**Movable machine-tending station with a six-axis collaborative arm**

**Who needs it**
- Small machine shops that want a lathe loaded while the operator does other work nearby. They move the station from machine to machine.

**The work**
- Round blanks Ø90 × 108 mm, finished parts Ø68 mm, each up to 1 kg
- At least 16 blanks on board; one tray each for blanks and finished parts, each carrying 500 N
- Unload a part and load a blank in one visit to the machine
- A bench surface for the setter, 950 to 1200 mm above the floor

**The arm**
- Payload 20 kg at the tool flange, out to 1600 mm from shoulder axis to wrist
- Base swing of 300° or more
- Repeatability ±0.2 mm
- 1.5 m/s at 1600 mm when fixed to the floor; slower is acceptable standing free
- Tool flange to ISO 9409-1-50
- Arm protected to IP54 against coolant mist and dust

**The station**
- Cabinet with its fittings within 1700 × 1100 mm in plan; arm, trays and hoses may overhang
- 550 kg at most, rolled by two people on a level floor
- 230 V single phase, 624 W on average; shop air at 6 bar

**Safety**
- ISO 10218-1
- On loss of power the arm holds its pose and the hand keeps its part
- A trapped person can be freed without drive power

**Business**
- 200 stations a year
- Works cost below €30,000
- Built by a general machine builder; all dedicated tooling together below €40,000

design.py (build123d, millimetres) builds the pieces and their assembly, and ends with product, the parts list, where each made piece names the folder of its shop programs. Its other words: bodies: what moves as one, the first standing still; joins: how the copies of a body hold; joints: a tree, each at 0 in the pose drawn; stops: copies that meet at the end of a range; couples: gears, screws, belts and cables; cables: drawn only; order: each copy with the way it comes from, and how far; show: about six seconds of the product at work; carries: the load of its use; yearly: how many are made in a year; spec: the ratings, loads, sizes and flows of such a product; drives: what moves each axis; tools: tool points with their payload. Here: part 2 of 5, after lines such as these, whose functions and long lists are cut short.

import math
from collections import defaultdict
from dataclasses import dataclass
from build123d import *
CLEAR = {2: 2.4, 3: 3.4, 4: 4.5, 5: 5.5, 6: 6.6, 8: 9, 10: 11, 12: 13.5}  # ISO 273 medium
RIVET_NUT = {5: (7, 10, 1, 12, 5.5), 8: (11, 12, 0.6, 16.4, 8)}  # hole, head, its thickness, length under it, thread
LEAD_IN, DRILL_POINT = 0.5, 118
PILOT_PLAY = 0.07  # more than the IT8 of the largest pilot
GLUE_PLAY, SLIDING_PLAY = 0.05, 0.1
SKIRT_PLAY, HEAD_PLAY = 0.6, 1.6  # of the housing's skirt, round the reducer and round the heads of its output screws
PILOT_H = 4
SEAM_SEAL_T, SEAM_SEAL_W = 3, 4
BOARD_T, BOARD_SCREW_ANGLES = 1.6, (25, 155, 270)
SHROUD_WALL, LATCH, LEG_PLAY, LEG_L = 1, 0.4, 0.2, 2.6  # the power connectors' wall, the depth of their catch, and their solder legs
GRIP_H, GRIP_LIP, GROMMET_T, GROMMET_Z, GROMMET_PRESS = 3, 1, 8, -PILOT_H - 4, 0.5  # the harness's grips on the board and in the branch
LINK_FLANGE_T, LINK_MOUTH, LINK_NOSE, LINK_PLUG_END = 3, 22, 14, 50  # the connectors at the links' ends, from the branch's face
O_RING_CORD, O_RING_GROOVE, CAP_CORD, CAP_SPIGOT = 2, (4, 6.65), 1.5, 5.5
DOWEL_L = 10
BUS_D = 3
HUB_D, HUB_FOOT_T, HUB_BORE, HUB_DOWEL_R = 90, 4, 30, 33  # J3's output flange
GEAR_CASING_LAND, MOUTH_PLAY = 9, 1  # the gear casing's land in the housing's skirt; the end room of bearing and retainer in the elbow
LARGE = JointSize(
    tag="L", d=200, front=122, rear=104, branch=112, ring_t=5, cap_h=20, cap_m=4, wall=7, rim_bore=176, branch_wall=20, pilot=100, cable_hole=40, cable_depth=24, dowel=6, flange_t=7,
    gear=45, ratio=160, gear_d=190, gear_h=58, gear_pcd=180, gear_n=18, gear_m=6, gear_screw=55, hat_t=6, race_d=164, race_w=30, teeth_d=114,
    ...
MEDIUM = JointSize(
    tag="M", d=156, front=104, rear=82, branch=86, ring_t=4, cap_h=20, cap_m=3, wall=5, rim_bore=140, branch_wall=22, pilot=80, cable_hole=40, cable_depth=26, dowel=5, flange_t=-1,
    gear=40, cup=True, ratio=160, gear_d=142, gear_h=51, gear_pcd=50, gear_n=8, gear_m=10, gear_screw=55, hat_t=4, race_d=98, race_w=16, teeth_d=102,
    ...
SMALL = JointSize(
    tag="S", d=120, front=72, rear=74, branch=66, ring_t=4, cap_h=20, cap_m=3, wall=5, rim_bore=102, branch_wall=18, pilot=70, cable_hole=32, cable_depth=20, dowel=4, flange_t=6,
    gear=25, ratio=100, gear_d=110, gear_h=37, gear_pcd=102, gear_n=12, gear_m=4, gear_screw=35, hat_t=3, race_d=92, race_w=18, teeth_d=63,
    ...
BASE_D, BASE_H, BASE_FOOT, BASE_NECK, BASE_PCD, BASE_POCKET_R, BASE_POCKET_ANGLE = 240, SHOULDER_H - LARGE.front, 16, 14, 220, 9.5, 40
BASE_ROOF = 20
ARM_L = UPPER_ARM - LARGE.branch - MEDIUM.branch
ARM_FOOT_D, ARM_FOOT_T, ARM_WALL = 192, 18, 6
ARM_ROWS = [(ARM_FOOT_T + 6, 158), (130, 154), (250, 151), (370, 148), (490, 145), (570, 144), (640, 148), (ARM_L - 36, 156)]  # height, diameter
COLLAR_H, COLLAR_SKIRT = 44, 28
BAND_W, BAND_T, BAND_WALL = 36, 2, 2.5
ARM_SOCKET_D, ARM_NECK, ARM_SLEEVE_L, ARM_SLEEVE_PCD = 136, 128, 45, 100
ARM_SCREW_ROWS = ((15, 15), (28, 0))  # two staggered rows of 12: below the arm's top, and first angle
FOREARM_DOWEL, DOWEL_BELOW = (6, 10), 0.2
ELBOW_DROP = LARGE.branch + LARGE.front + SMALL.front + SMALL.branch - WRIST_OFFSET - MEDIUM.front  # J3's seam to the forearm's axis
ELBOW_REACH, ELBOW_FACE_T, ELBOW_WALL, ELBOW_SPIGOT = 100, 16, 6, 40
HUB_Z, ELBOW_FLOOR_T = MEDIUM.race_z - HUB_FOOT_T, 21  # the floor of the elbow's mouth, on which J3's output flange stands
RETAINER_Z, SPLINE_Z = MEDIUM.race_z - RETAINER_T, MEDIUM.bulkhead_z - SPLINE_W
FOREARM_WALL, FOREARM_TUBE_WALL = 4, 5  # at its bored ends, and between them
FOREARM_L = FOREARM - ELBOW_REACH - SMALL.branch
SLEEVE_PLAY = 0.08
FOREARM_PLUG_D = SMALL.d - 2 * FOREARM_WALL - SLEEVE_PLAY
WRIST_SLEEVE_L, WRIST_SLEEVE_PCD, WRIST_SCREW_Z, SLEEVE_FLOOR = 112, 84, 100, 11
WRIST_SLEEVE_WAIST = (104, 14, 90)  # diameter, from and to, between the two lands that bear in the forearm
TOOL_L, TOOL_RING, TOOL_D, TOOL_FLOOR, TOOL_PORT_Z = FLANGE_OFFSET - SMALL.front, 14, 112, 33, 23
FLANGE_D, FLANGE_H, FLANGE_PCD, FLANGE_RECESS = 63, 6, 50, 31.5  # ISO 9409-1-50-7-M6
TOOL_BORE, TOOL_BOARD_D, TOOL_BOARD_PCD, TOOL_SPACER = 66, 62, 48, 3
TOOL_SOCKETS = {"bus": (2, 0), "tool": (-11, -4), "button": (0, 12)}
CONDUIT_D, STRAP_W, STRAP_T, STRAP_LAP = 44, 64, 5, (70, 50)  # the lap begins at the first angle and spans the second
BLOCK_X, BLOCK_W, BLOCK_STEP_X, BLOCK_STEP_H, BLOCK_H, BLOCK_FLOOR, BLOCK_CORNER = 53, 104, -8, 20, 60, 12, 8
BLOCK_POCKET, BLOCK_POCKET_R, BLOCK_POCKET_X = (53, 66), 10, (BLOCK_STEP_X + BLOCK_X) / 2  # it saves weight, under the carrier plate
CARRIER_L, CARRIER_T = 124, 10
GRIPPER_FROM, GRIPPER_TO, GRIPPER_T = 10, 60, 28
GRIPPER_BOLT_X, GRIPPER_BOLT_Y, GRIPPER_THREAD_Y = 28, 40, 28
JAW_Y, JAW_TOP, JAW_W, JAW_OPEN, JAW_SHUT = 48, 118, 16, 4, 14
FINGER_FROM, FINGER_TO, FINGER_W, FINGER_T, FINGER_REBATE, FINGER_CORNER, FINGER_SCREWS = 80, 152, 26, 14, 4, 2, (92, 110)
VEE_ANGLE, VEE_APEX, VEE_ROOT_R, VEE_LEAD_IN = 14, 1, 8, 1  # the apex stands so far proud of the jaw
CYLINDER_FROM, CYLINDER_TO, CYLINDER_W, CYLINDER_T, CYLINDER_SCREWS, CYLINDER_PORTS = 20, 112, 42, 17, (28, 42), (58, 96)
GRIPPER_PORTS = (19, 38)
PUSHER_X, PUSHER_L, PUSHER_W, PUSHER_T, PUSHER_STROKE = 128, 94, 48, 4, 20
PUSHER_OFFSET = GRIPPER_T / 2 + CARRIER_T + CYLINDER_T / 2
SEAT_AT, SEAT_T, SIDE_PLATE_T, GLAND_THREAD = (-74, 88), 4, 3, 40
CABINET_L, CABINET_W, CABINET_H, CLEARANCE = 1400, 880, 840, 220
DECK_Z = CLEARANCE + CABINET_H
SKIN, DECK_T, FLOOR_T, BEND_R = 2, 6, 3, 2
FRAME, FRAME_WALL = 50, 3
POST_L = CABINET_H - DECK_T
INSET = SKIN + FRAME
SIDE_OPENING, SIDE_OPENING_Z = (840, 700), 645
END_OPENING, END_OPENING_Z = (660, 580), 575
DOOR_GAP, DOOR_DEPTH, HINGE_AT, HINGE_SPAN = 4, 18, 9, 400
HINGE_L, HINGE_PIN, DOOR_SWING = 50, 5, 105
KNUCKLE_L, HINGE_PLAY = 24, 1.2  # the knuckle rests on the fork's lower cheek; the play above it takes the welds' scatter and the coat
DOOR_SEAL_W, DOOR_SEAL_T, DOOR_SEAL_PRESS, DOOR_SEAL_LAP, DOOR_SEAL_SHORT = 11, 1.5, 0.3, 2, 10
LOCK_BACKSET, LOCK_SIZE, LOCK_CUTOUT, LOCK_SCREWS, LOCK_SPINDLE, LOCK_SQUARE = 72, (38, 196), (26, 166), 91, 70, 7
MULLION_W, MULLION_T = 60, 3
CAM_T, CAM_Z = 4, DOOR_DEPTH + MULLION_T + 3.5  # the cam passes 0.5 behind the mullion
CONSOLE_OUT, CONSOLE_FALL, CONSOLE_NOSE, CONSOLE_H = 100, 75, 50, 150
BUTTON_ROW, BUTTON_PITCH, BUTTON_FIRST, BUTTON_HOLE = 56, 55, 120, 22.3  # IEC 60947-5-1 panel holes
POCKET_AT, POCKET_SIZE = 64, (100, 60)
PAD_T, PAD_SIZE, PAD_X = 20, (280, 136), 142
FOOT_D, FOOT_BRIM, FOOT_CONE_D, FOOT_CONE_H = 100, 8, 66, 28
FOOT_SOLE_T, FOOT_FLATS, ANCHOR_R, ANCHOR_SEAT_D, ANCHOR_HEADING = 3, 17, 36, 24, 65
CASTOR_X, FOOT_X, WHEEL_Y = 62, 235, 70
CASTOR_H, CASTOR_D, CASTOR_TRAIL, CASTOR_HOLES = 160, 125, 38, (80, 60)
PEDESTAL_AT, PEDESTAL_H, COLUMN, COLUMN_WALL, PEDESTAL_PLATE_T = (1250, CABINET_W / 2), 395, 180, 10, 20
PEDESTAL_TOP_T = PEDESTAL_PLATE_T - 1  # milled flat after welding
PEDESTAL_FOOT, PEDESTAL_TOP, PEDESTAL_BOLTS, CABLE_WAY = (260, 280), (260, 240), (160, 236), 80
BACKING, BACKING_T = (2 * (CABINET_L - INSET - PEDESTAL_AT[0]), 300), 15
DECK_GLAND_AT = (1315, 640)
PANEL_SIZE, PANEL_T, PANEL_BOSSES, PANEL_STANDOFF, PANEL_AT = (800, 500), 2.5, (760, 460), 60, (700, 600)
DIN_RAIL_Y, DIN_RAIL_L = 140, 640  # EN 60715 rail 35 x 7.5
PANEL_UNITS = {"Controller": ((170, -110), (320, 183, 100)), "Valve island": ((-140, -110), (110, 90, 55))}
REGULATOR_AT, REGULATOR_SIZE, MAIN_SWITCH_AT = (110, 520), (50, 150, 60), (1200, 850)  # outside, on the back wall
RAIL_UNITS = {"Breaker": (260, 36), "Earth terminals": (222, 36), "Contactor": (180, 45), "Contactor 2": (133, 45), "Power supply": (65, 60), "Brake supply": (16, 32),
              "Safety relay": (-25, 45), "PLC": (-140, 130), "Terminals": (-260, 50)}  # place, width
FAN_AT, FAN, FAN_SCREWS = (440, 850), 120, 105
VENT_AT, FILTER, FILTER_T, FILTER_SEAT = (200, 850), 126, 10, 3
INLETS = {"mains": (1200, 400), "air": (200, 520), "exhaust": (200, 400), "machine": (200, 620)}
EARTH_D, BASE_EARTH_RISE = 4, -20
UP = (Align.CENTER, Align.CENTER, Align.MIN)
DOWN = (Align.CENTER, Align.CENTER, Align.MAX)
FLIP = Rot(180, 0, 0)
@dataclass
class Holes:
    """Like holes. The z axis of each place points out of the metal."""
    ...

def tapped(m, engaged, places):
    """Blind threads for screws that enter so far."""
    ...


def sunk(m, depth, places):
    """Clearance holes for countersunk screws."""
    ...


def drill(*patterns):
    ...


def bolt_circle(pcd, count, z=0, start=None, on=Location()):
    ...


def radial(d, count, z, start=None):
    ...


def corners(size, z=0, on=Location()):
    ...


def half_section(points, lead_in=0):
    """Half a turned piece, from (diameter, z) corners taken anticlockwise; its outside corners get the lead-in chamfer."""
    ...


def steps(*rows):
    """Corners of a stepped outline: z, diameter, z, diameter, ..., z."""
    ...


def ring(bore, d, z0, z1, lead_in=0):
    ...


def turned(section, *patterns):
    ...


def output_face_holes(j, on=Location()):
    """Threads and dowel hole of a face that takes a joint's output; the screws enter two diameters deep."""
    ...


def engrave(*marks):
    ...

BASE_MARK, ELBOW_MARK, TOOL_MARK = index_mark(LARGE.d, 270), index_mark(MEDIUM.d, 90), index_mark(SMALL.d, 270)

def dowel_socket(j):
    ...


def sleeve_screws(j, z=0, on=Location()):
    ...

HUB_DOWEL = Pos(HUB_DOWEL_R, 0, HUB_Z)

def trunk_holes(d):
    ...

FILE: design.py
def keyed_outline(c, inset=0):
    """The bevels at the last pole let the plug in one way only."""
    with BuildSketch() as outline:
        Rectangle(c.poles * c.pitch, c.depth)
        chamfer(outline.vertices().group_by(Axis.X)[-1], c.depth / 4)
        if inset:
            offset(amount=-inset, kind=Kind.INTERSECTION)
    return outline.sketch


def make_board_socket(c):  # without its contacts
    with BuildPart() as socket:
        extrude(keyed_outline(c), c.height)
        extrude(Pos(0, 0, c.height) * keyed_outline(c, SHROUD_WALL), -c.nose, mode=Mode.SUBTRACT)
        with Locations((0, 0, c.height - c.nose / 2)):  # windows for the catches
            Box(c.pitch / 2 + SLIDING_PLAY, c.depth, SHROUD_WALL + SLIDING_PLAY, mode=Mode.SUBTRACT)
        with GridLocations(c.pitch, 0, c.poles, 1):
            Cylinder(c.leg_d / 2, LEG_L, align=DOWN)
    return socket.part


def make_board_plug(c):
    """With two poles it passes through its joint's cable tube."""
    with BuildPart() as plug:
        extrude(Pos(0, 0, c.height) * keyed_outline(c, SHROUD_WALL + SLIDING_PLAY / 2), -c.nose)
        with Locations((0, 0, c.height - c.nose / 2)):
            Box(c.pitch / 2, c.depth - 2 * (SHROUD_WALL - LATCH), SHROUD_WALL)
        with BuildSketch(Plane.XZ), Locations((0, c.core_z)):
            RectangleRounded(c.poles * c.pitch, c.head, LEAD_IN)
        extrude(amount=c.depth / 2, both=True)
        drill(Holes("drill", c.core_d, c.depth / 2, [Pos(x, c.depth / 2, c.core_z) * Rot(-90, 0, 0) for x in c.xs]))
    return plug.part


def link_nose(j, play):
    """The keyed nose of a link's plug, with the bead that latches it."""
    d, tip = j.cable_hole - 10 + play, LINK_MOUTH - LINK_NOSE
    with BuildPart() as nose:
        revolve(half_section([(0, tip), *steps(tip, d, tip + 2 - play, d + 2 * LATCH, tip + 3 + play, d, LINK_MOUTH), (0, LINK_MOUTH)]), Axis.Z)
        with Locations((d / 2, 0, tip)):
            Box(3, 3 + play, LINK_NOSE, align=UP)
    return nose.part


def make_link_socket(j):
    """Moulded on the leads to the board, and pressed into the branch up to its flange; without its contacts"""
    back, floor = GROMMET_Z - GROMMET_T, -PILOT_H - 0.5
    outline = steps(back, j.cable_hole + GROMMET_PRESS, floor, j.cable_hole + 8, floor + LINK_FLANGE_T, j.cable_hole - 4, LINK_MOUTH)
    with BuildPart() as socket:
        revolve(half_section([(0, back), *outline, (0, LINK_MOUTH)], LEAD_IN), Axis.Z)
        add(link_nose(j, SLIDING_PLAY), mode=Mode.SUBTRACT)
        extrude(Pos(0, 0, back) * trunk_holes(j.lead_d), GROMMET_T, mode=Mode.SUBTRACT)
    return socket.part


def make_link_plug(j):
    with BuildPart() as plug:
        revolve(ring(0, j.cable_hole - 4, LINK_MOUTH, LINK_PLUG_END, 1), Axis.Z)
        add(link_nose(j, 0))
        extrude(Pos(0, 0, LINK_PLUG_END) * trunk_holes(j.lead_d), -GROMMET_T, mode=Mode.SUBTRACT)
    return plug.part


# ---------------------------------------------------------------- links
def base_bolts(z):
    return bolt_circle(BASE_PCD, 4, z)


def base_dowels(z):
    return bolt_circle(BASE_PCD, 2, z, 0)


BASE_EARTH = Pos(-62, 0, -BASE_ROOF) * FLIP


def base_earth_thread():
    return tapped(6, 8, [BASE_EARTH])


def base_holes():
    return output_face_holes(LARGE) + [Holes("drill", CLEAR[10], BASE_FOOT, [p * FLIP for p in base_bolts(-BASE_H)], True),
                                       Holes("ream", 8.03, 11, [p * FLIP for p in base_dowels(-BASE_H)])]


def base_pocket():
    """A vee with a round root about one bolt."""
    angle = math.radians(BASE_POCKET_ANGLE)
    apex, reach = BASE_PCD / 2 - BASE_POCKET_R / math.sin(angle), 50
    with BuildSketch() as vee:
        Polygon((apex, 0), (apex + reach, -reach * math.tan(angle)), (apex + reach, reach * math.tan(angle)), align=None)
        fillet(vee.vertices().sort_by(Axis.X)[0], BASE_POCKET_R)
    return vee.sketch


def make_base():
    j = LARGE
    outside = steps(-BASE_H, BASE_D, BASE_FOOT - BASE_H + 2) + steps(-BASE_NECK, j.d, 0)
    inside = steps(0, j.pilot, -PILOT_H - 0.5, CABLE_WAY, -BASE_ROOF) + [(176, -BASE_ROOF), (188, -BASE_H)]
    with BuildPart() as base:
        revolve(half_section(outside + inside, LEAD_IN), Axis.Z)
        for place in bolt_circle(0, 4, BASE_FOOT - BASE_H):
            extrude(place * base_pocket(), BASE_H, mode=Mode.SUBTRACT)
        drill(*base_holes(), base_earth_thread())
        engrave(BASE_MARK)
    return base.part


def arm_loft(rows):
    return Solid.make_loft([Wire.make_circle(d / 2, Plane.XY.offset(z)) for z, d in rows])


def upper_arm_room():
    (root, _), *rows = [(d - 2 * ARM_WALL, z) for z, d in ARM_ROWS[:-1]]
    return half_section([(0, -PILOT_H - 40)] + steps(-PILOT_H - 40, CABLE_WAY, ARM_FOOT_T - 4) + [(root - 16, ARM_FOOT_T), (root - 4, ARM_FOOT_T + 8), (root, ARM_FOOT_T + 24)]
                        + rows + steps(ARM_L - 70, ARM_NECK, ARM_L + 40) + [(0, ARM_L + 40)])


def arm_top_screws(d):
    """Their cones leave no play, and they clamp the sleeve by friction: 1000 N each, against 750 at the elbow's peak torque"""
    return [place for below, start in ARM_SCREW_ROWS for place in radial(d, 12, ARM_L - below, start)]


def collar_screws(d):
    return radial(d, 2, ARM_FOOT_T / 2, 0)


def upper_arm_holes():
    j = LARGE
    return [Holes("drill", CLEAR[j.gear_m], ARM_FOOT_T, [p * FLIP for p in bolt_circle(j.gear_pcd, j.gear_n)], True), dowel_socket(j),
            tapped(4, 8.5, collar_screws(ARM_FOOT_D)), sunk(6, 10, arm_top_screws(MEDIUM.d - 2 * BAND_T))]


def make_upper_arm():
    root_z, root_d = ARM_ROWS[0]
    with BuildPart() as arm:
        add(arm_loft(ARM_ROWS))
        revolve(half_section([(0, -PILOT_H), (LARGE.pilot - PILOT_PLAY - 2 * LEAD_IN, -PILOT_H)] + steps(LEAD_IN - PILOT_H, LARGE.pilot - PILOT_PLAY, 0, ARM_FOOT_D, ARM_FOOT_T, root_d, root_z) + [(0, root_z)]), Axis.Z)
        revolve(ring(0, MEDIUM.d - 2 * BAND_T, ARM_L - BAND_W, ARM_L), Axis.Z)
        revolve(upper_arm_room(), Axis.Z, mode=Mode.SUBTRACT)
        floor = ARM_L - ARM_SLEEVE_L - 1
        revolve(half_section([(0, floor)] + steps(floor, ARM_SOCKET_D, ARM_L - LEAD_IN) + [(ARM_SOCKET_D + 2 * LEAD_IN, ARM_L), (0, ARM_L)]), Axis.Z, mode=Mode.SUBTRACT)
        drill(*upper_arm_holes())
    return arm.part


def collar_holes():
    return [sunk(4, 5, collar_screws(LARGE.d))]


def make_collar():
    """Covers the screws at the upper arm's root."""
    neck = ARM_ROWS[0][1] + 2
    outside = steps(0, LARGE.d, COLLAR_SKIRT) + [(neck + 5, COLLAR_H)]
    inside = steps(COLLAR_H, neck, COLLAR_H - 4) + steps(COLLAR_SKIRT - 2, ARM_FOOT_D + 0.1, 0)
    return turned(half_section(outside + inside, LEAD_IN), *collar_holes())


def make_band():  # stretched over the screws at the upper arm's top
    return turned(ring(MEDIUM.d - 2 * BAND_WALL, MEDIUM.d, 0, BAND_W))


def sleeve_sizes(j):
    """Outside, bore, length, floor screw, radial screw and its rows."""
    if j is MEDIUM:
        return ARM_SOCKET_D - SLEEVE_PLAY, 118, ARM_SLEEVE_L, 8, 6, ARM_SCREW_ROWS
    return FOREARM_PLUG_D, 99, WRIST_SLEEVE_L, 6, 4, [(WRIST_SCREW_Z, None)]


def sleeve_holes(j):
    d, bore, _, floor_m, side_m, rows = sleeve_sizes(j)
    wall = (d - bore) / 2 + 1
    sides = [place for row in rows for place in radial(d, 12, *row)]
    return [Holes("drill", CLEAR[floor_m], SLEEVE_FLOOR, [p * FLIP for p in sleeve_screws(j)], True), dowel_socket(j), Holes("tap", side_m, wall, sides, True)]


def sleeve_groove(j):
    """Root diameter, lower and upper flank: the cord is squeezed by a fifth."""
    return round(sleeve_sizes(j)[0] + SLEEVE_PLAY - 1.6 * O_RING_CORD, 1), *O_RING_GROOVE


def make_sleeve(j):  # joins a housing's branch to a link tube
    (d, bore, length), (root, low, high) = sleeve_sizes(j)[:3], sleeve_groove(j)
    with BuildPart() as sleeve:
        revolve(half_section(steps(-PILOT_H, j.pilot - PILOT_PLAY, 0, d, length) + steps(length, bore, SLEEVE_FLOOR, j.pilot - 14, -PILOT_H), LEAD_IN), Axis.Z)
        revolve(ring(root, j.d, low, high), Axis.Z, mode=Mode.SUBTRACT)
        if j is SMALL:
            revolve(ring(WRIST_SLEEVE_WAIST[0], j.d, *WRIST_SLEEVE_WAIST[1:]), Axis.Z, mode=Mode.SUBTRACT)
        drill(*sleeve_holes(j))
    return sleeve.part


def elbow_loft(wall=0):
    """A quarter bend that narrows from J3's barrel to the forearm; with a wall, the room in it, which thickens toward the spigot."""
    sections = []
    for k in range(9):
        c, s = math.cos(math.pi * k / 16), math.sin(math.pi * k / 16)
        inner, outer = (Vector(ELBOW_REACH - (ELBOW_REACH - side * MEDIUM.d / 2) * c, 0, -ELBOW_FACE_T - (ELBOW_DROP - ELBOW_FACE_T - side * SMALL.d / 2) * s) for side in (1, -1))
        across = inner - outer
        sections.append(Wire.make_circle(across.length / 2 - wall * (1 + (k / 8) ** 3 / 2), Plane((inner + outer) / 2, x_dir=across, z_dir=across.cross(Vector(0, 1, 0)))))
    return Solid.make_loft(sections)


ELBOW_END = Pos(ELBOW_REACH, 0, -ELBOW_DROP) * Rot(0, 90, 0)
ELBOW_BORE, ELBOW_EYE_R, ELBOW_LAND_D = SMALL.d - 3 * ELBOW_WALL - 2, 3, 98


def elbow_room():
    room = elbow_loft(ELBOW_WALL).split(Plane.XY.offset(HUB_Z - ELBOW_FLOOR_T), Keep.BOTTOM)
    return room.fillet(3, room.faces().sort_by(Axis.Z)[-1].edges())


def elbow_eye():
    """The harness's way through the floor; it is cored, and rounded where the cores leave it"""
    low = HUB_Z - ELBOW_FLOOR_T
    eye = half_section([(0, low - 1), *steps(low - 1, HUB_BORE + 3 * ELBOW_EYE_R, low, HUB_BORE, 0), (0, 0)]).face()
    return eye.fillet_2d(ELBOW_EYE_R, [eye.vertices().sort_by_distance((HUB_BORE / 2, 0, low))[0]])


def elbow_mouth():
    """From the axis outward: the seat of J3's output flange, the land round it, the room for the gear casing and the seam seal's seat"""
    j, land = MEDIUM, MEDIUM.race_z - MOUTH_PLAY
    seal = j.gear_d + 2 * SEAM_SEAL_T
    return half_section([(0, HUB_Z), *steps(HUB_Z, HUB_D, land - LEAD_IN), (HUB_D + 2 * LEAD_IN, land),
                         *steps(land, ELBOW_LAND_D, RETAINER_Z - MOUTH_PLAY, j.gear_d + HEAD_PLAY, -SEAM_SEAL_W - LEAD_IN, seal, -LEAD_IN), (seal + 2 * LEAD_IN, 0), (0, 0)])


def elbow_floor_holes():
    """The output screws enter two diameters deep; their thread locker keeps the grease in"""
    j = MEDIUM
    return [Holes("tap", j.gear_m, ELBOW_FLOOR_T, bolt_circle(j.gear_pcd, j.gear_n, HUB_Z), True), Holes("ream", j.dowel - 0.03, DOWEL_L / 2, [HUB_DOWEL])]


def forearm_dowel(d):
    """On the inside of the bend: it sets J4 parallel to J3 while the bond cures"""
    return radial(d, 1, ELBOW_SPIGOT / 2, 180)


def spigot_holes():
    return [Holes("ream", FOREARM_DOWEL[0] - 0.02, (FOREARM_PLUG_D - ELBOW_BORE) / 2 + 1, [ELBOW_END * p for p in forearm_dowel(FOREARM_PLUG_D)], True)]


def make_elbow():
    with BuildPart() as elbow:
        add(elbow_loft())
        add(elbow_room(), mode=Mode.SUBTRACT)
        revolve(ring(0, MEDIUM.d, -ELBOW_FACE_T, 0), Axis.Z)
        with Locations(ELBOW_END):
            add(turned(half_section(steps(0, FOREARM_PLUG_D, ELBOW_SPIGOT - LEAD_IN) + [(FOREARM_PLUG_D - 2 * LEAD_IN, ELBOW_SPIGOT)] + steps(ELBOW_SPIGOT, ELBOW_BORE, 0))))
        revolve(elbow_mouth(), Axis.Z, mode=Mode.SUBTRACT)
        revolve(elbow_eye(), Axis.Z, mode=Mode.SUBTRACT)
        drill(*elbow_floor_holes(), *spigot_holes())
        engrave(ELBOW_MARK)
    return elbow.part


def forearm_screws():
    return radial(SMALL.d, 12, FOREARM_L - WRIST_SCREW_Z)


def forearm_tube_holes():  # the screws lie under the strap
    return [sunk(4, FOREARM_WALL + 1, forearm_screws()), Holes("ream", FOREARM_DOWEL[0] - 0.02, FOREARM_WALL + 1, forearm_dowel(SMALL.d), True)]


def make_forearm_tube():
    seat, bore = SMALL.d - 2 * FOREARM_WALL, SMALL.d - 2 * FOREARM_TUBE_WALL
    inside = steps(FOREARM_L - LEAD_IN, seat, FOREARM_L - WRIST_SLEEVE_L - 1, bore, ELBOW_SPIGOT + 1, seat, LEAD_IN)
    outside = [(SMALL.d - 2 * LEAD_IN, 0), *steps(LEAD_IN, SMALL.d, FOREARM_L - LEAD_IN), (SMALL.d - 2 * LEAD_IN, FOREARM_L)]
    return turned(half_section(outside + [(seat + 2 * LEAD_IN, FOREARM_L), *inside, (seat + 2 * LEAD_IN, 0)]), *forearm_tube_holes())


def tool_ports(sunk_by=0):
    """Places of the hand-guiding button and the tool socket."""
    return [radial(TOOL_D - 2 * sunk_by, 1, -TOOL_PORT_Z, angle)[0] for angle in (90, 180)]


def tool_board_screws(z):
    return bolt_circle(TOOL_BOARD_PCD, 2, z, 112.5 + 22.5 * 2)


def tool_end_holes():
    flange = [p * FLIP for p in bolt_circle(FLANGE_PCD, 8, -TOOL_L, 0)]
    return output_face_holes(SMALL) + [tapped(3, 5.4, tool_board_screws(-TOOL_FLOOR)), tapped(6, 8, flange[1:]), Holes("ream", 6.02, 6, flange[:1]),
                                       Holes("tap", 12, 25, tool_ports(), True, (16, 3), fine=1)]


def make_tool_end():
    j = SMALL
    outline = ([(0, FLANGE_H - TOOL_L)] + steps(FLANGE_H - TOOL_L, FLANGE_RECESS, -TOOL_L) + steps(-TOOL_L, FLANGE_D, FLANGE_H - TOOL_L, TOOL_D, -TOOL_RING, j.d, 0)
               + steps(0, j.pilot, -PILOT_H - 0.5, TOOL_BORE, -TOOL_FLOOR) + [(0, -TOOL_FLOOR)])
    with BuildPart() as end:
        revolve(half_section(outline, LEAD_IN), Axis.Z)
        drill(*tool_end_holes())
        engrave(TOOL_MARK)
    return end.part


def make_tool_board():
    return turned(ring(0, TOOL_BOARD_D, 0, BOARD_T), Holes("drill", 3.2, BOARD_T, tool_board_screws(BOARD_T)))


def make_tool_grommet():
    """Split; it grips the bus cable above the tool board, so that J6's twist stays off the plug"""
    return turned(ring(0, TOOL_BORE + GROMMET_PRESS, GROMMET_Z - GROMMET_T, GROMMET_Z, 1), Holes("drill", BUS_D, GROMMET_T, [Pos(*TOOL_SOCKETS["bus"], GROMMET_Z)]))


def make_tool_button():
    return turned(half_section([(0, -16)] + steps(-16, 10, -10, 12, 0, 15, 3) + [(11, 3), (11, 2), (10, 2), (10, 3), (0, 3.5)]))


def make_tool_socket():
    return turned(half_section([(0, -16)] + steps(-16, 10, -10, 12, 0, 15, 4) + [(10, 4), (10, 2), (0, 2)]), Holes("drill", 1, 4, bolt_circle(5.5, 7, 2) + [Pos(0, 0, 2)]))


def strap_outline(d, skew, ease):
    """A hook-and-loop band round a link, and round the conduit that runs along z beside it and winds by skew to either edge."""
    apart, spread = (d + CONDUIT_D) / 2 + 1 + ease, 1.25 * skew + 1
    with BuildSketch() as outline:
        for grow, mode in ((STRAP_T, Mode.ADD), (0, Mode.SUBTRACT)):
            big, small = d / 2 + grow, CONDUIT_D / 2 + 1 + grow
            centre, normal = Vector(apart, 0).rotate(Axis.Z, spread), Vector(1, 0).rotate(Axis.Z, spread + math.degrees(math.acos((big - small) / apart)))
            half = [normal * big, centre + normal * small, centre]
            Circle(big, mode=mode)
            Polygon(*[Vector(p.X, -p.Y) for p in half], *half[::-1], align=None, mode=mode)
            SlotArc(Edge.make_three_point_arc((centre.X, -centre.Y), (apart, 0), centre), 2 * small, mode=mode)
    return outline.sketch


def strap(d, skew=0, lap=STRAP_LAP[0], ease=0):
    with BuildPart() as band:
        extrude(strap_outline(d, skew, ease), STRAP_W / 2, both=True)
        revolve(Rot(0, 0, lap) * ring(d + STRAP_T, d + 4 * STRAP_T, 2 - STRAP_W / 2, STRAP_W / 2 - 2), Axis.Z, STRAP_LAP[1])
    return band.part


ROOT_STRAP_D, ARM_STRAP_D, FOREARM_SKEW, CUFF_SKEW, CUFF_LAP, CUFF_GATHER = 155, 148, 10, 21, 175, 20
ROOT_EASE = 15  # the conduit stands so far off the arm to pass the collar
WRIST_STRAP_W, WRIST_EYE_AT, WRIST_EYE, WRIST_TAIL = 9, 145, (56, CONDUIT_D + 2), ((0, 0), (110, 0), (80, 35), (65, 70), (10, 76), (-28, 62))


def make_root_strap():
    return strap(ROOT_STRAP_D, ease=ROOT_EASE)


def make_arm_strap():
    return strap(ARM_STRAP_D)


def make_forearm_strap():
    return strap(SMALL.d, FOREARM_SKEW)


def make_cuff_strap():
    with BuildPart() as band:
        add(strap(SMALL.d, CUFF_SKEW, CUFF_LAP))
        split(bisect_by=Plane.XY.offset(STRAP_W / 2).rotated((-CUFF_GATHER, 0, 0)), keep=Keep.BOTTOM)  # gathered behind, where the conduit leaves it
    return band.part

def make_wrist_strap():
    """Wound twice round J4, between its seam and its branch; its tail lies flat, and leads along x to the conduit."""
    with BuildPart() as band:
        with BuildSketch():
            Circle(SMALL.d / 2 + 2 * STRAP_T)
            Rectangle(WRIST_EYE_AT, 2 * STRAP_T, align=(Align.MIN, Align.CENTER))
            with Locations((WRIST_EYE_AT, 0)):  # the eye in which the conduit slides
                SlotOverall(*(size + STRAP_T for size in WRIST_EYE))
                SlotOverall(*WRIST_EYE, mode=Mode.SUBTRACT)
        extrude(amount=WRIST_STRAP_W / 2, both=True)
        with BuildSketch():
            Polygon(*WRIST_TAIL, align=None)
        extrude(amount=STRAP_T / 2, both=True)
        Cylinder(SMALL.d / 2, WRIST_STRAP_W, mode=Mode.SUBTRACT)
    return band.part


# ---------------------------------------------------------------- double gripper
def pair(x, y, z):
    return [Pos(x, -y, z), Pos(x, y, z)]


def side_plate_screws(out=0):
    return [Pos(x, -BLOCK_W / 2 - out, BLOCK_STEP_H / 2 + 1) * Rot(90, 0, 0) for x in (-27, 27)]


def seat_screws(z):
    return [Pos(x, 42, z) for x in (-44, -26)]


SPARE_THREAD = Pos(14, -BLOCK_W / 2, 34) * Rot(90, 0, 0)


def gripper_block_holes():
    flange = bolt_circle(FLANGE_PCD, 4)
    wells = [Holes("drill", CLEAR[6], BLOCK_FLOOR, [p * FLIP for p in flange if p.position.X > 0], True),
             Holes("drill", CLEAR[6], BLOCK_STEP_H, [Pos(0, 0, BLOCK_STEP_H) * p for p in flange if p.position.X < 0], True, (11, BLOCK_STEP_H - BLOCK_FLOOR))]
    return wells + [tapped(6, 12, pair(2, GRIPPER_BOLT_Y, BLOCK_H) + pair(GRIPPER_BOLT_X, GRIPPER_BOLT_Y, BLOCK_H)), tapped(5, 8, seat_screws(BLOCK_STEP_H)),
                    Holes("ream", 5.97, DOWEL_L / 2, [Pos(FLANGE_PCD / 2, 0, 0) * FLIP]), tapped(4, 7, side_plate_screws() + [SPARE_THREAD])]


def make_gripper_block():
    pilot = FLANGE_RECESS - PILOT_PLAY
    with BuildPart() as block:
        Box(2 * BLOCK_X, BLOCK_W, BLOCK_H, align=UP)
        fillet(block.edges().filter_by(Axis.Z), BLOCK_CORNER)
        with Locations((BLOCK_STEP_X, 0, BLOCK_STEP_H)):
            Box(BLOCK_X, BLOCK_W, BLOCK_H, align=(Align.MAX, Align.CENTER, Align.MIN), mode=Mode.SUBTRACT)
        with BuildSketch(Pos(BLOCK_POCKET_X, 0, BLOCK_FLOOR)):
            RectangleRounded(*BLOCK_POCKET, BLOCK_POCKET_R)
        extrude(amount=BLOCK_H, mode=Mode.SUBTRACT)
        revolve(half_section([(0, -PILOT_H), (pilot - 2 * LEAD_IN, -PILOT_H)] + steps(LEAD_IN - PILOT_H, pilot, 0) + [(0, 0)]), Axis.Z)
        drill(*gripper_block_holes())
    return block.part


def carrier_plate_holes():
    bolts = pair(2, GRIPPER_BOLT_Y, CARRIER_T) + pair(GRIPPER_BOLT_X, GRIPPER_BOLT_Y, CARRIER_T) + pair(-GRIPPER_BOLT_X, GRIPPER_THREAD_Y, CARRIER_T)
    return [Holes("drill", CLEAR[6], CARRIER_T, bolts, True), Holes("tap", 4, CARRIER_T, [Pos(-x, 0, CARRIER_T) for x in CYLINDER_SCREWS], True)]


def plate(size, t, *patterns, corner=3):
    with BuildPart() as flat:
        with BuildSketch():
            RectangleRounded(*size, corner)
        extrude(amount=t)
        drill(*patterns)
    return flat.part


def make_carrier_plate():
    return plate((CARRIER_L, BLOCK_W), CARRIER_T, *carrier_plate_holes())


SPACER_X = sum(CYLINDER_SCREWS) / 2


def spacer_holes():
    return [Holes("drill", CLEAR[4], CARRIER_T, [Pos(x - SPACER_X, 0, CARRIER_T) for x in CYLINDER_SCREWS], True)]


def make_cylinder_spacer():
    return plate((30, CYLINDER_W), CARRIER_T, *spacer_holes())


def make_side_plate():
    return plate((88, 22), SIDE_PLATE_T, Holes("drill", CLEAR[4], SIDE_PLATE_T, [Pos(p.position.X, 0, SIDE_PLATE_T) for p in side_plate_screws()]), corner=2)


def make_conduit_seat():
    with BuildPart() as seat:
        with BuildSketch() as outline:
            Polygon((-54, 33), (-11, 33), (-11, 55), (SEAT_AT[0] + 14, SEAT_AT[1] + 20), (SEAT_AT[0] - 20, SEAT_AT[1] - 14), align=None)
            fillet(outline.vertices(), 3)
            with Locations(SEAT_AT):
                Circle(30)
                Circle(GLAND_THREAD / 2 + 0.25, mode=Mode.SUBTRACT)
        extrude(amount=SEAT_T)
        drill(Holes("drill", CLEAR[5], SEAT_T, seat_screws(SEAT_T)))
    return seat.part


def gripper_ports():
    return [Pos(x, BLOCK_W / 2, 0) * Rot(-90, 0, 0) for x in GRIPPER_PORTS]


def gripper_threads():
    return [Holes("tap", 6, GRIPPER_T, pair(GRIPPER_BOLT_X, GRIPPER_THREAD_Y, GRIPPER_T / 2), True),
            Holes("tap", 4, GRIPPER_T, [Pos(x, 0, GRIPPER_T / 2) for x in CYLINDER_SCREWS], True), tapped(5, 4, gripper_ports())]


def switch_slots():
    return [Pos(GRIPPER_FROM + 2.5, BLOCK_W / 2, z) * Rot(-90, 0, 0) for z in (-10, 10)]


def make_gripper_body():
    with BuildPart() as body:
        with Locations(((GRIPPER_FROM + GRIPPER_TO) / 2, 0, 0)):
            Box(GRIPPER_TO - GRIPPER_FROM, BLOCK_W, GRIPPER_T)
        with Locations((GRIPPER_TO - 6, 0, 0)):  # guide for the jaws, closed at its ends
            Box(12, BLOCK_W + 8, GRIPPER_T - 2)
            Box(6, 2 * (JAW_Y + JAW_OPEN), JAW_W + 6, mode=Mode.SUBTRACT)
        with Locations((GRIPPER_TO - 2, 0, 0)):
            Box(4, 2 * (JAW_Y + JAW_OPEN), JAW_W + 0.1, mode=Mode.SUBTRACT)
        with BuildSketch(Plane.XZ.offset(BLOCK_W / 2)), Locations((GRIPPER_FROM + 18, 0)), GridLocations(0, 10, 1, 2):  # spare sensor slots
            SlotOverall(28, 5)
        extrude(amount=-4, mode=Mode.SUBTRACT)
        drill(Holes("drill", CLEAR[6], GRIPPER_T, pair(GRIPPER_BOLT_X, GRIPPER_BOLT_Y, GRIPPER_T / 2)), Holes("drill", 4, 22, switch_slots()), *gripper_threads())
    return body.part


def make_gripper_jaw():
    with BuildPart() as jaw:
        with Locations((GRIPPER_TO - 6, JAW_Y, 0)):
            Box(5.9, JAW_Y - 2 * JAW_SHUT - 8, JAW_W + 5.9, align=(Align.CENTER, Align.MAX, Align.CENTER))
            Box(JAW_TOP - GRIPPER_TO + 6, 12, JAW_W, align=(Align.MIN, Align.MAX, Align.CENTER))
        with Locations((GRIPPER_TO - 6, JAW_Y, 5.5)):  # its rack, beside the other jaw's
            Box(5.9, JAW_Y + 8, 10, align=(Align.CENTER, Align.MAX, Align.CENTER))
        drill(jaw_threads())
    return jaw.part


def jaw_threads():
    return Holes("tap", 5, 12, [Pos(x, JAW_Y, 0) * Rot(-90, 0, 0) for x in FINGER_SCREWS], True)


def finger_holes():
    return [Holes("drill", CLEAR[5], FINGER_T - FINGER_REBATE, [Pos(x, 0, FINGER_T - FINGER_REBATE) for x in FINGER_SCREWS], True, (10, 5))]


def finger_vee():
    """Along the finger: it centres a round workpiece and holds it square"""
    side = FINGER_W / 2 + 4
    edge = -VEE_APEX - side * math.tan(math.radians(VEE_ANGLE))
    with BuildSketch(Plane.YZ.offset(FINGER_TO - VEE_LEAD_IN)) as vee:
        Polygon((0, -VEE_APEX), (-side, edge), (-side, -FINGER_T), (side, -FINGER_T), (side, edge), align=None)
        fillet(vee.vertices().sort_by(Axis.Y)[-1], VEE_ROOT_R)
    return vee.sketch


def make_finger():
    with BuildPart() as finger:
        with Locations((FINGER_FROM, 0, -FINGER_REBATE)):
            Box(FINGER_TO - FINGER_FROM, FINGER_W, FINGER_T, align=(Align.MIN, Align.CENTER, Align.MIN))
            fillet(finger.edges().filter_by(Axis.Z), FINGER_CORNER)
            Box(JAW_TOP - FINGER_FROM, FINGER_W, FINGER_REBATE, align=(Align.MIN, Align.CENTER, Align.MIN), mode=Mode.SUBTRACT)
        extrude(finger_vee(), FINGER_TO - JAW_TOP, dir=(-1, 0, 0), mode=Mode.SUBTRACT)
        extrude(finger_vee(), VEE_LEAD_IN, dir=(1, 0, 0), taper=-45, mode=Mode.SUBTRACT)
        drill(*finger_holes())
    return finger.part


def cylinder_ports():
    return [Pos(x, 0, CYLINDER_T / 2) for x in CYLINDER_PORTS]


def make_pusher_cylinder():
    with BuildPart() as body:
        with Locations(((CYLINDER_FROM + CYLINDER_TO) / 2, 0, 0)):
            Box(CYLINDER_TO - CYLINDER_FROM, CYLINDER_W, CYLINDER_T)
        chamfer(body.edges().filter_by(Axis.X), 1)
        with Locations(*[p * Rot(0, 90, 0) for p in pair(CYLINDER_TO - 45, 12, 0)]):
            Cylinder(5.03, PUSHER_STROKE + 6, align=UP, mode=Mode.SUBTRACT)
            Cylinder(3.03, 45, align=UP, mode=Mode.SUBTRACT)
        drill(Holes("drill", CLEAR[4], CYLINDER_T, [Pos(x, 0, CYLINDER_T / 2) for x in CYLINDER_SCREWS]), tapped(5, 4, cylinder_ports()))
    return body.part


def rod_threads():
    return Holes("tap", 4, 10, [p * Rot(0, 90, 0) for p in pair(PUSHER_X, 5.5, 0)], True)


def make_pusher_rods():
    with BuildPart() as rods:
        with Locations(*[p * Rot(0, 90, 0) for p in pair(CYLINDER_TO - 45, 12, 0)]):
            Cylinder(5, 6, align=UP)
            Cylinder(3, PUSHER_X - CYLINDER_TO + 40, align=UP)
        with Locations((PUSHER_X - 5, 0, 0)):
            Box(10, CYLINDER_W - 2, CYLINDER_T - 2)
        drill(rod_threads())
    return rods.part


def pusher_holes():
    return [sunk(4, PUSHER_T, pair(-PUSHER_OFFSET, 5.5, PUSHER_T))]


def make_pusher_plate():
    return plate((PUSHER_L, PUSHER_W), PUSHER_T, *pusher_holes(), corner=8)


FITTING_MOUTH = Pos(17, 0, 11)


def make_air_elbow():
    with BuildPart() as elbow:
        revolve(half_section([(0, -4)] + steps(-4, 5, 0, 8, 4, 10, 16) + [(0, 16)]), Axis.Z)
        with Locations(FITTING_MOUTH * Rot(0, 90, 0)):
            Cylinder(4.5, 15, align=DOWN)
            Cylinder(2, 10, align=DOWN, mode=Mode.SUBTRACT)
    return elbow.part


def make_jaw_switch():
    return turned(ring(0, 4, -22, 0))


def make_conduit_gland():
    return turned(half_section(steps(-12, GLAND_THREAD, 0, 56, 32) + steps(32, CONDUIT_D + 1, 8, 33, -12), 1))


def hex_nut(bore, flats, h):
    with BuildPart() as nut:
        with BuildSketch():
            RegularPolygon(flats / 2, 6, major_radius=False)
            Circle(bore / 2, mode=Mode.SUBTRACT)
        extrude(amount=h)
    return nut.part


def make_conduit_nut():
    return hex_nut(GLAND_THREAD, 46, 6)


# ---------------------------------------------------------------- cabinet
def box_tube(w, h, wall, length, *patterns, mitred=False):
    """Hollow section along x, about its middle; mitred, its long side lies at -y."""
    with BuildPart() as tube:
        with BuildSketch(Plane.YZ):
            RectangleRounded(w, h, 1.5 * wall)
            RectangleRounded(w - 2 * wall, h - 2 * wall, 0.5 * wall, mode=Mode.SUBTRACT)
        extrude(amount=length / 2, both=True)
        if mitred:
            with BuildSketch():
                Trapezoid(length + 2, w + 2, 45)
            extrude(amount=h, both=True, mode=Mode.INTERSECT)
        drill(*patterns)
    return tube.part


def make_post():
    return box_tube(FRAME, FRAME, FRAME_WALL, POST_L)


def make_long_beam():
    return box_tube(FRAME, FRAME, FRAME_WALL, CABINET_L - 2 * INSET)


def make_cross_beam():
    return box_tube(FRAME, FRAME, FRAME_WALL, CABINET_W - 2 * INSET)


def make_floor():
    with BuildPart() as floor:
        with BuildSketch():
            Rectangle(CABINET_L - 2 * SKIN - 20, CABINET_W - 2 * SKIN - 20)
            with GridLocations(CABINET_L, CABINET_W, 2, 2):
                RectangleRounded(2 * INSET + 4, 2 * INSET + 4, 3, mode=Mode.SUBTRACT)
            with GridLocations(CABINET_L - 2 * FOOT_X, CABINET_W - 2 * WHEEL_Y, 2, 2):  # the feet's stems rise through it when the station stands on its castors
                Circle(12, mode=Mode.SUBTRACT)
        extrude(amount=FLOOR_T)
    return floor.part


def make_deck():
    with BuildPart() as deck:
        Box(CABINET_L, CABINET_W, DECK_T, align=Align.MIN)
        fillet(deck.edges().filter_by(Axis.Z), SKIN)
        top = Pos(*PEDESTAL_AT, DECK_T)
        drill(Holes("drill", CLEAR[12], DECK_T, corners(PEDESTAL_BOLTS, on=top)), Holes("drill", CABLE_WAY, DECK_T, [top]),
              Holes("drill", GLAND_THREAD + 0.5, DECK_T, [Pos(*DECK_GLAND_AT, DECK_T)]))
    return deck.part


def backing_plate_threads():
    return [Holes("tap", 12, BACKING_T, corners(PEDESTAL_BOLTS, BACKING_T), True)]


def make_backing_plate():
    return plate(BACKING, BACKING_T, Holes("drill", CABLE_WAY, BACKING_T, [Pos(0, 0, BACKING_T)]), *backing_plate_threads())


def skin(x0, x1, openings):
    """An upright panel, drawn flat: y is the height above the floor."""
    with BuildPart() as panel:
        with BuildSketch():
            with Locations((x0, CLEARANCE)):
                Rectangle(x1 - x0, POST_L, align=Align.MIN)
            add(openings, mode=Mode.SUBTRACT)
        extrude(amount=SKIN)
    return panel.part


def make_front_skin():
    with BuildSketch() as openings, Locations((CABINET_L / 2, SIDE_OPENING_Z)):
        RectangleRounded(*SIDE_OPENING, 2)
    return skin(0, CABINET_L, openings.sketch)


def vent(at):  # under a filter
    with BuildSketch() as openings, Locations(at):
        Circle(FAN / 2 - 3)
        with GridLocations(FAN_SCREWS, FAN_SCREWS, 2, 2):
            Circle(CLEAR[4] / 2)
    return openings.sketch


def make_back_skin():
    with BuildSketch() as openings:
        with Locations(*INLETS.values()):
            Circle(10.25)
        with Locations(MAIN_SWITCH_AT):
            Circle(BUTTON_HOLE / 2)
        with Locations(*unit_screws(REGULATOR_AT, REGULATOR_SIZE)):
            Circle(RIVET_NUT[5][0] / 2)
        add(vent(VENT_AT))
    return skin(0, CABINET_L, openings.sketch)


def make_console_skin():
    with BuildSketch() as openings:
        with Locations((CABINET_W / 2, END_OPENING_Z)):
            RectangleRounded(*END_OPENING, 2)
        with Locations((CABINET_W / 2, DECK_Z - 97)):  # way into the console
            RectangleRounded(END_OPENING[0], 76, 10)
    return skin(SKIN, CABINET_W - SKIN, openings.sketch)


def make_fan_skin():
    return skin(SKIN, CABINET_W - SKIN, vent(FAN_AT))


def make_door_seal(length):  # its lip lies along x
    with BuildPart() as strip:
        Box(length, DOOR_SEAL_W, DOOR_SEAL_T, align=(Align.CENTER, Align.MIN, Align.MIN))
    return strip.part


def make_mullion():
    return plate((MULLION_W, POST_L - 2 * FRAME - FLOOR_T), MULLION_T, corner=1)


def make_lap_strip():  # the locked door holds the other by it
    return plate((30, SIDE_OPENING[1] - 60), SKIN)


CONSOLE_CORNERS = [(0, 0), (-CONSOLE_OUT, -CONSOLE_FALL), (-CONSOLE_OUT, -CONSOLE_FALL - CONSOLE_NOSE), (0, -CONSOLE_H)]
CONSOLE = Location(Plane((0, CABINET_W / 2, DECK_Z), x_dir=(-CONSOLE_OUT, 0, -CONSOLE_FALL), z_dir=(CONSOLE_FALL, 0, -CONSOLE_OUT)))


def button_places():
    return [Pos(BUTTON_ROW, y, 0) * FLIP for y in sorted(side * (BUTTON_FIRST + k * BUTTON_PITCH) for side in (-1, 1) for k in range(4))]


def make_console():
    """Drawn lying on its sloping face; x runs down the slope."""
    outer = [(CONSOLE.inverse() * Pos(x, CABINET_W / 2, DECK_Z + z)).position for x, z in CONSOLE_CORNERS]
    outer = [Vector(p.X, p.Z) for p in outer]
    ways = [(b - a).normalized() for a, b in zip(outer, outer[1:])]
    outer[0] += ways[0] * SKIN * CONSOLE_FALL / CONSOLE_OUT
    outer[3] -= ways[2] * SKIN * (CONSOLE_H - CONSOLE_FALL - CONSOLE_NOSE) / CONSOLE_OUT
    normals = [Vector(-w.Y, w.X) for w in ways]
    inner = [p + (a + b) * (SKIN / (1 + a.dot(b))) for p, a, b in zip(outer, normals[:1] + normals, normals + normals[-1:])]
    with BuildPart() as console:
        with BuildSketch(Plane.XZ) as section:
            Polygon(*outer, *inner[::-1], align=None)
            for points, r in ((outer, BEND_R + SKIN), (inner, BEND_R)):
                fillet([section.vertices().sort_by_distance(p)[0] for p in points[1:3]], r)
        extrude(amount=CABINET_W / 2 - SKIN, both=True)
        with BuildSketch(), Locations((POCKET_AT, 0)):
            RectangleRounded(*POCKET_SIZE, 3)
        extrude(amount=SKIN, mode=Mode.SUBTRACT)
        drill(Holes("drill", BUTTON_HOLE, SKIN, button_places()))
    return console.part


def make_console_cheek():
    with BuildPart() as cheek:
        with BuildSketch() as outline:
            Polygon(*CONSOLE_CORNERS, align=None)
            fillet(outline.vertices().group_by(Axis.X)[0], BEND_R + SKIN)
        extrude(amount=SKIN)
    return cheek.part


def folded_pan(length, width, height, sides):
    """A sheet with flanges bent up on the sides at these angles."""
    outer = BEND_R + SKIN
    with BuildPart() as pan:
        with Locations((length / 2 - outer, 0, 0)):
            Box(length - outer * (2 if 180 in sides else 1), width - 2 * outer, SKIN, align=(Align.MAX, Align.CENTER, Align.MIN))
        for side in sides:
            reach, run = (length / 2, width) if side % 180 == 0 else (width / 2, length)
            with BuildSketch(Plane.XZ.rotated((0, 0, side))):
                with Locations((reach - outer, outer)):
                    Circle(outer)
                    Circle(BEND_R, mode=Mode.SUBTRACT)
                    Rectangle(outer, outer, align=(Align.MIN, Align.MAX), mode=Mode.INTERSECT)
                with Locations((reach, outer)):
                    Rectangle(SKIN, height - outer, align=(Align.MAX, Align.MIN))
            extrude(amount=run / 2 - outer, both=True)
    return pan.part


SIDE_DOOR = ((SIDE_OPENING[0] - 3 * DOOR_GAP) / 2, SIDE_OPENING[1] - 2 * DOOR_GAP)
END_DOOR = (END_OPENING[0] - 2 * DOOR_GAP, END_OPENING[1] - 2 * DOOR_GAP)


def door(size, lock):
    """Hinged at -x; z points into the cabinet."""
    with BuildPart() as leaf:
        add(folded_pan(*size, DOOR_DEPTH, (0, 90, 270)))
        if lock:
            with BuildSketch(), Locations((size[0] / 2 - LOCK_BACKSET, 0)):
                RectangleRounded(*LOCK_CUTOUT, 1)
            extrude(amount=SKIN, mode=Mode.SUBTRACT)
            drill(Holes("drill", CLEAR[4], SKIN, pair(size[0] / 2 - LOCK_BACKSET, LOCK_SCREWS, SKIN)))
    return leaf.part


def make_left_door():
    return door(SIDE_DOOR, False)


def make_right_door():
    return door(SIDE_DOOR, True)


def make_end_door():
    return door(END_DOOR, True)


def make_hinge_bracket():  # concealed hinge about y: the fixed half reaches round the door's edge
    with BuildPart() as bracket:
        with BuildSketch(Plane.XZ):
            Circle(5)
            Polygon((2, 0), (2, 22), (-28, 22), (-28, SKIN - HINGE_AT), (-24, SKIN - HINGE_AT), (-24, 18), (-2, 18), (-2, 0), align=None)
            Circle(HINGE_PIN / 2 + 0.05, mode=Mode.SUBTRACT)
        extrude(amount=HINGE_L / 2, both=True)
        Box(20, KNUCKLE_L + HINGE_PLAY, 20, mode=Mode.SUBTRACT)
    return bracket.part


def make_hinge_pin():  # dropped in from above
    return turned(half_section([(0, -HINGE_L)] + steps(-HINGE_L, HINGE_PIN, 0, HINGE_PIN + 3, 2) + [(0, 2)], LEAD_IN))


def make_hinge_knuckle():
    with BuildPart() as knuckle:
        with BuildSketch(Plane.XZ):
            Circle(5)
            with Locations((-3, SKIN - HINGE_AT)):
                Rectangle(25, 4, align=Align.MIN)
            Circle(HINGE_PIN / 2 + 0.05, mode=Mode.SUBTRACT)
        extrude(amount=KNUCKLE_L / 2, both=True)
    return knuckle.part


def lock_threads():
    return Holes("tap", 4, 5.2, pair(0, LOCK_SCREWS, 0), True)


def make_lock_body():
    with BuildPart() as body:
        with BuildSketch():
            RectangleRounded(*LOCK_SIZE, 8)
        extrude(amount=-6)
        chamfer(body.faces().sort_by(Axis.Z)[0].edges(), 1)
        Box(LOCK_CUTOUT[0] - 1, LOCK_CUTOUT[1] - 1, 14, align=UP)
        drill(Holes("drill", 10.1, 20, [Pos(0, LOCK_SPINDLE, 14)]), lock_threads())
    return body.part


def spindle_thread():
    return tapped(5, 12, [Pos(0, 0, CAM_Z + CAM_T / 2 - 0.2)])


def make_lock_handle():
    with BuildPart() as handle:
        with BuildSketch(Plane.XY.offset(-6.1)), Locations((0, -48)):
            SlotOverall(120, 22, rotation=90)
        extrude(amount=-6)
        fillet(handle.faces().sort_by(Axis.Z)[0].edges(), 2)
        revolve(ring(0, 24, -15, -6.1, 2), Axis.Z)  # boss of its pivot
        revolve(ring(0, 10, -6.1, CAM_Z - CAM_T / 2), Axis.Z)
        Box(LOCK_SQUARE, LOCK_SQUARE, CAM_Z + CAM_T / 2 - 0.2, align=UP)
        drill(spindle_thread())
    return handle.part


def make_lock_cam():
    with BuildPart() as cam:
        Cylinder(10, CAM_T)
        Box(LOCK_SQUARE, LOCK_SQUARE, CAM_T, mode=Mode.SUBTRACT)
        with BuildSketch(Plane.YZ.offset(6)) as blade, Locations((0, SKIN / 2)):
            Rectangle(16, CAM_T)
            chamfer(blade.vertices(), 1.5)  # lead-in
        extrude(amount=56)
    return cam.part


def make_lock_barrel():
    with BuildPart() as barrel:
        with BuildSketch():
            RectangleRounded(26, 44, 8)
        extrude(amount=-4)
        Cylinder(9, 6, align=DOWN)
        with Locations((0, 0, -6)):
            Box(2, 10, 6, mode=Mode.SUBTRACT)
    return barrel.part


def wheel_pad_threads():
    return [Holes("tap", 8, PAD_T, corners(CASTOR_HOLES, on=Pos(CASTOR_X - PAD_X, 0, PAD_T)), True), Holes("tap", 20, PAD_T, [Pos(FOOT_X - PAD_X, 0, PAD_T)], True)]


def make_wheel_pad():
    return plate(PAD_SIZE, PAD_T, *wheel_pad_threads(), corner=8)


CASTOR_AXLE = Pos(-CASTOR_TRAIL, 0, CASTOR_D / 2 - CASTOR_H) * Rot(90, 0, 0)


def make_castor_plate():
    with BuildPart() as top:
        add(Pos(0, 0, -4) * plate((100, 85), 4, Holes("drill", CLEAR[8], 4, corners(CASTOR_HOLES, 4)), corner=8))
        Cylinder(32, 14, align=DOWN)
    return top.part


def make_castor_fork():
    axle = CASTOR_AXLE.position
    with BuildPart() as fork:
        with BuildSketch(Plane.XZ) as side:
            Polygon((30, -14.1), (-42, -14.1), (axle.X - 16, axle.Z - 13), (axle.X + 12, axle.Z - 13), (30, -35), align=None)
            fillet(side.vertices().group_by(Axis.Y)[0], 10)
        extrude(amount=23, both=True)
        with Locations((0, 0, -18)):
            Box(200, 40, CASTOR_H, align=DOWN, mode=Mode.SUBTRACT)
        with Locations(CASTOR_AXLE):
            Cylinder(5, 72)
        with BuildSketch(Plane(CASTOR_AXLE).offset(23), Plane(CASTOR_AXLE).offset(-30)):
            RegularPolygon(9, 6)
        extrude(amount=7)
    return fork.part


def make_castor_hub():
    return turned(half_section(steps(-19.9, 28, -10, 80, -16, 96, -4, 104, 4, 96, 16, 80, 10, 28, 19.9) + steps(19.9, 10.1, -19.9)))


def make_castor_tyre():
    with BuildPart() as tyre:
        revolve(ring(96, CASTOR_D, -18.5, 18.5), Axis.Z)
        fillet(tyre.edges().filter_by(GeomType.CIRCLE).group_by(SortBy.RADIUS)[-1], 10)
        add(make_castor_hub(), mode=Mode.SUBTRACT)
    return tyre.part


def anchor_hole():  # for an M10 floor anchor; the spot face seats an ISO 7089 washer and lets a 16 mm socket down
    return Holes("drill", CLEAR[10], FOOT_CONE_H, [Pos(ANCHOR_R, 0, FOOT_CONE_H)], True, (ANCHOR_SEAT_D, FOOT_CONE_H - FOOT_BRIM))


def make_levelling_foot():
    top = CLEARANCE + 20
    outline = [(0, FOOT_SOLE_T), (FOOT_D, FOOT_SOLE_T), (FOOT_D, FOOT_BRIM + 2), (FOOT_D - 3, FOOT_BRIM + 2), (FOOT_D - 3, FOOT_BRIM), (FOOT_CONE_D, FOOT_BRIM),
               (36, FOOT_CONE_H), (26, FOOT_CONE_H), (20, FOOT_CONE_H + 4), (20, top), (0, top)]
    with BuildPart() as foot:
        revolve(half_section(outline, 1), Axis.Z)
        with Locations((0, 0, FOOT_CONE_H + 14)), GridLocations(FOOT_FLATS + 4, 0, 2, 1):  # flats for the spanner
            Box(4, 20, 12, mode=Mode.SUBTRACT)
        drill(anchor_hole())
    return foot.part


def make_foot_sole():
    return turned(ring(0, FOOT_D - 4, 0, FOOT_SOLE_T), anchor_hole())


def make_foot_nut():
    return hex_nut(20, 30, 18)


def operator(head):
    """A 22 mm one-piece panel switch with that head."""
    return turned(half_section([(0, -40)] + steps(-40, 19, -12, 22, 0, 29.5, 11) + head))


def make_push_button():
    return operator([(23, 11), (23, 15), (0, 16)])


def make_emergency_stop():
    return operator([(20, 11), (20, 20), (40, 20), (40, 29), (28, 35), (0, 37)])


def make_selector_switch():
    with BuildPart() as switch:
        add(operator([(23, 11), (23, 14), (0, 14)]))
        with Locations((0, 0, 14)):
            Box(24, 7, 14, align=UP)
    return switch.part


def make_fixing_ring():
    return turned(ring(22, 29, -10, -SKIN, 1))


def make_console_pocket():
    with BuildPart() as pocket:
        with BuildSketch():
            RectangleRounded(POCKET_SIZE[0] + 16, POCKET_SIZE[1] + 10, 4)
        extrude(amount=-1.5)
        with BuildSketch():
            RectangleRounded(POCKET_SIZE[0] - 1, POCKET_SIZE[1] - 1, 3)
        extrude(amount=16)
        with BuildSketch(Plane.XY.offset(-1.5)):
            RectangleRounded(POCKET_SIZE[0] - 5, POCKET_SIZE[1] - 5, 2)
        extrude(amount=15.5, mode=Mode.SUBTRACT)
    return pocket.part


# ---------------------------------------------------------------- switchgear
def unit_screws(at, size, z=0):
    return corners((size[0] - 20, size[1] + 16), z, Pos(*at))


def din_rail_screws(z):
    return [Pos(side * (DIN_RAIL_L / 2 - 12), DIN_RAIL_Y, z) for side in (-1, 0, 1)]


def panel_nuts():
    return din_rail_screws(PANEL_T) + [p for unit in PANEL_UNITS.values() for p in unit_screws(*unit, PANEL_T)]


def make_panel():
    return plate(PANEL_SIZE, PANEL_T, Holes("drill", 8, PANEL_T, corners(PANEL_BOSSES, PANEL_T)), Holes("drill", RIVET_NUT[5][0], PANEL_T, panel_nuts()))


def make_weld_boss():
    return turned(ring(0, 20, -PANEL_STANDOFF, 0), tapped(6, 10, [Location()]))


def make_din_rail():
    with BuildPart() as rail:
        with BuildSketch(Plane.YZ):
            Polygon((0, 0), (13.5, 0), (13.5, 6.5), (17.5, 6.5), (17.5, 7.5), (12.5, 7.5), (12.5, 1), (0, 1), align=None)
            mirror(about=Plane.YZ)
        extrude(amount=DIN_RAIL_L / 2, both=True)
        drill(Holes("drill", CLEAR[5], 1, [Pos(0, -DIN_RAIL_Y) * p for p in din_rail_screws(1)]))
    return rail.part


def make_rail_unit(name):
    with BuildPart() as unit:
        with BuildSketch(Plane.YZ):  # its catches reach 0.6 behind the rail's edges
            Polygon((0, 7.5), (17.6, 7.5), (17.6, 6.5), (16.9, 6.5), (18, 3), (45, 3), (45, 55), (23, 55), (23, 75), (0, 75), align=None)
            mirror(about=Plane.YZ)
        extrude(amount=RAIL_UNITS[name][1] / 2, both=True)
    return unit.part


def make_flanged_unit(at, size):
    with BuildPart() as unit:
        with Locations(at):
            Box(*size, align=UP)
            fillet(unit.edges().filter_by(Axis.Y).group_by(Axis.Z)[-1], 6)
            Box(size[0], size[1] + 30, 2, align=UP)
        drill(Holes("drill", CLEAR[5], 2, unit_screws(at, size, 2)))
    return unit.part


def fan_threads():
    return Holes("tap", 4, 25, corners((FAN_SCREWS, FAN_SCREWS)), True)


def make_fan():
    with BuildPart() as fan:
        Box(FAN, FAN, 25, align=DOWN)
        revolve(ring(44, FAN - 6, -25, 0), Axis.Z, mode=Mode.SUBTRACT)
        with Locations((0, 0, -12.5)), PolarLocations(39, 7):
            Box(38, 22, 1.5, rotation=(40, 0, 0))
        drill(fan_threads())
    return fan.part


def make_filter():
    """A louvred grille; the mat behind its clip-on front isn't drawn"""
    with BuildPart() as grille:
        with BuildSketch():
            RectangleRounded(FILTER, FILTER, 6)
            with GridLocations(0, 9, 1, 11):
                Rectangle(FAN_SCREWS - 12, 6.5, mode=Mode.SUBTRACT)
        extrude(amount=FILTER_T)
        drill(Holes("drill", CLEAR[4], FILTER_T, corners((FAN_SCREWS, FAN_SCREWS), FILTER_T), True, (8, FILTER_T - FILTER_SEAT)))
    return grille.part


def make_main_switch_body():
    with BuildPart() as body:
        Box(50, 60, 55, align=DOWN)
        drill(Holes("drill", 22, 40 - SKIN, [Location()]))
    return body.part


def make_main_switch_handle():
    with BuildPart() as handle:
        add(operator([(0, 11)]))
        with BuildSketch():
            RectangleRounded(66, 66, 6)
        extrude(amount=8)
        with BuildSketch(Plane.XZ), Locations((0, 20)):
            RectangleRounded(56, 26, 4)
            Circle(4, mode=Mode.SUBTRACT)  # for a padlock
        extrude(amount=6, both=True)
    return handle.part


def make_inlet_gland():
    return turned(half_section(steps(-10, 20, 0, 26, 22) + steps(22, 10, -10), 1))


def make_inlet_nut():
    return hex_nut(20, 26, 5)


def make_toothed_washer():
    return turned(ring(6.4, 11, 0, 1))


def make_panel_washer():
    return turned(ring(6.4, 12, 0, 1.6))


def make_earth_stud():
    return turned(half_section([(0, 0)] + steps(0, 7.5, 1, 6, 16) + [(0, 16)]))


def make_earth_nut():
    return hex_nut(6, 10, 5.2)


def make_cable_grommet():
    """Split, so that the plugs pass; it grips the arm's three cables and its earth wire."""
    with BuildPart() as grommet:
        revolve(half_section([(0, -3)] + steps(-3, CABLE_WAY + 10, 0, CABLE_WAY + 1, BACKING_T) + [(0, BACKING_T)], 1), Axis.Z)
        with BuildSketch(Plane.XY.offset(-3)):
            add(trunk_holes(LARGE.lead_d))
            with Locations((BASE_EARTH_RISE, 0)):
                Circle(EARTH_D / 2 + 0.05)
        extrude(amount=BACKING_T + 3, mode=Mode.SUBTRACT)
    return grommet.part


def make_earth_tag():
    with BuildPart() as tag:
        revolve(ring(6.4, 12, 0, 1), Axis.Z)
        with Locations((17.5, 0, 0)):
            Box(12, 4, 1, align=(Align.MAX, Align.CENTER, Align.MIN))
            Box(9, 4, 4, align=(Align.MAX, Align.CENTER, Align.MIN))
    return tag.part


# ---------------------------------------------------------------- pedestal and trays
def pedestal_foot_holes():
    return [Holes("drill", CLEAR[12], PEDESTAL_PLATE_T, corners(PEDESTAL_BOLTS, PEDESTAL_PLATE_T), True)]


def make_pedestal_foot():
    t = PEDESTAL_PLATE_T
    return plate(PEDESTAL_FOOT, t, *pedestal_foot_holes(), Holes("drill", CABLE_WAY, t, [Pos(0, 0, t)]), corner=10)


def pedestal_top_holes():
    t = PEDESTAL_TOP_T
    return [Holes("tap", 10, t, [p * FLIP for p in base_bolts(0)], True), Holes("ream", 7.97, 10, base_dowels(t))]
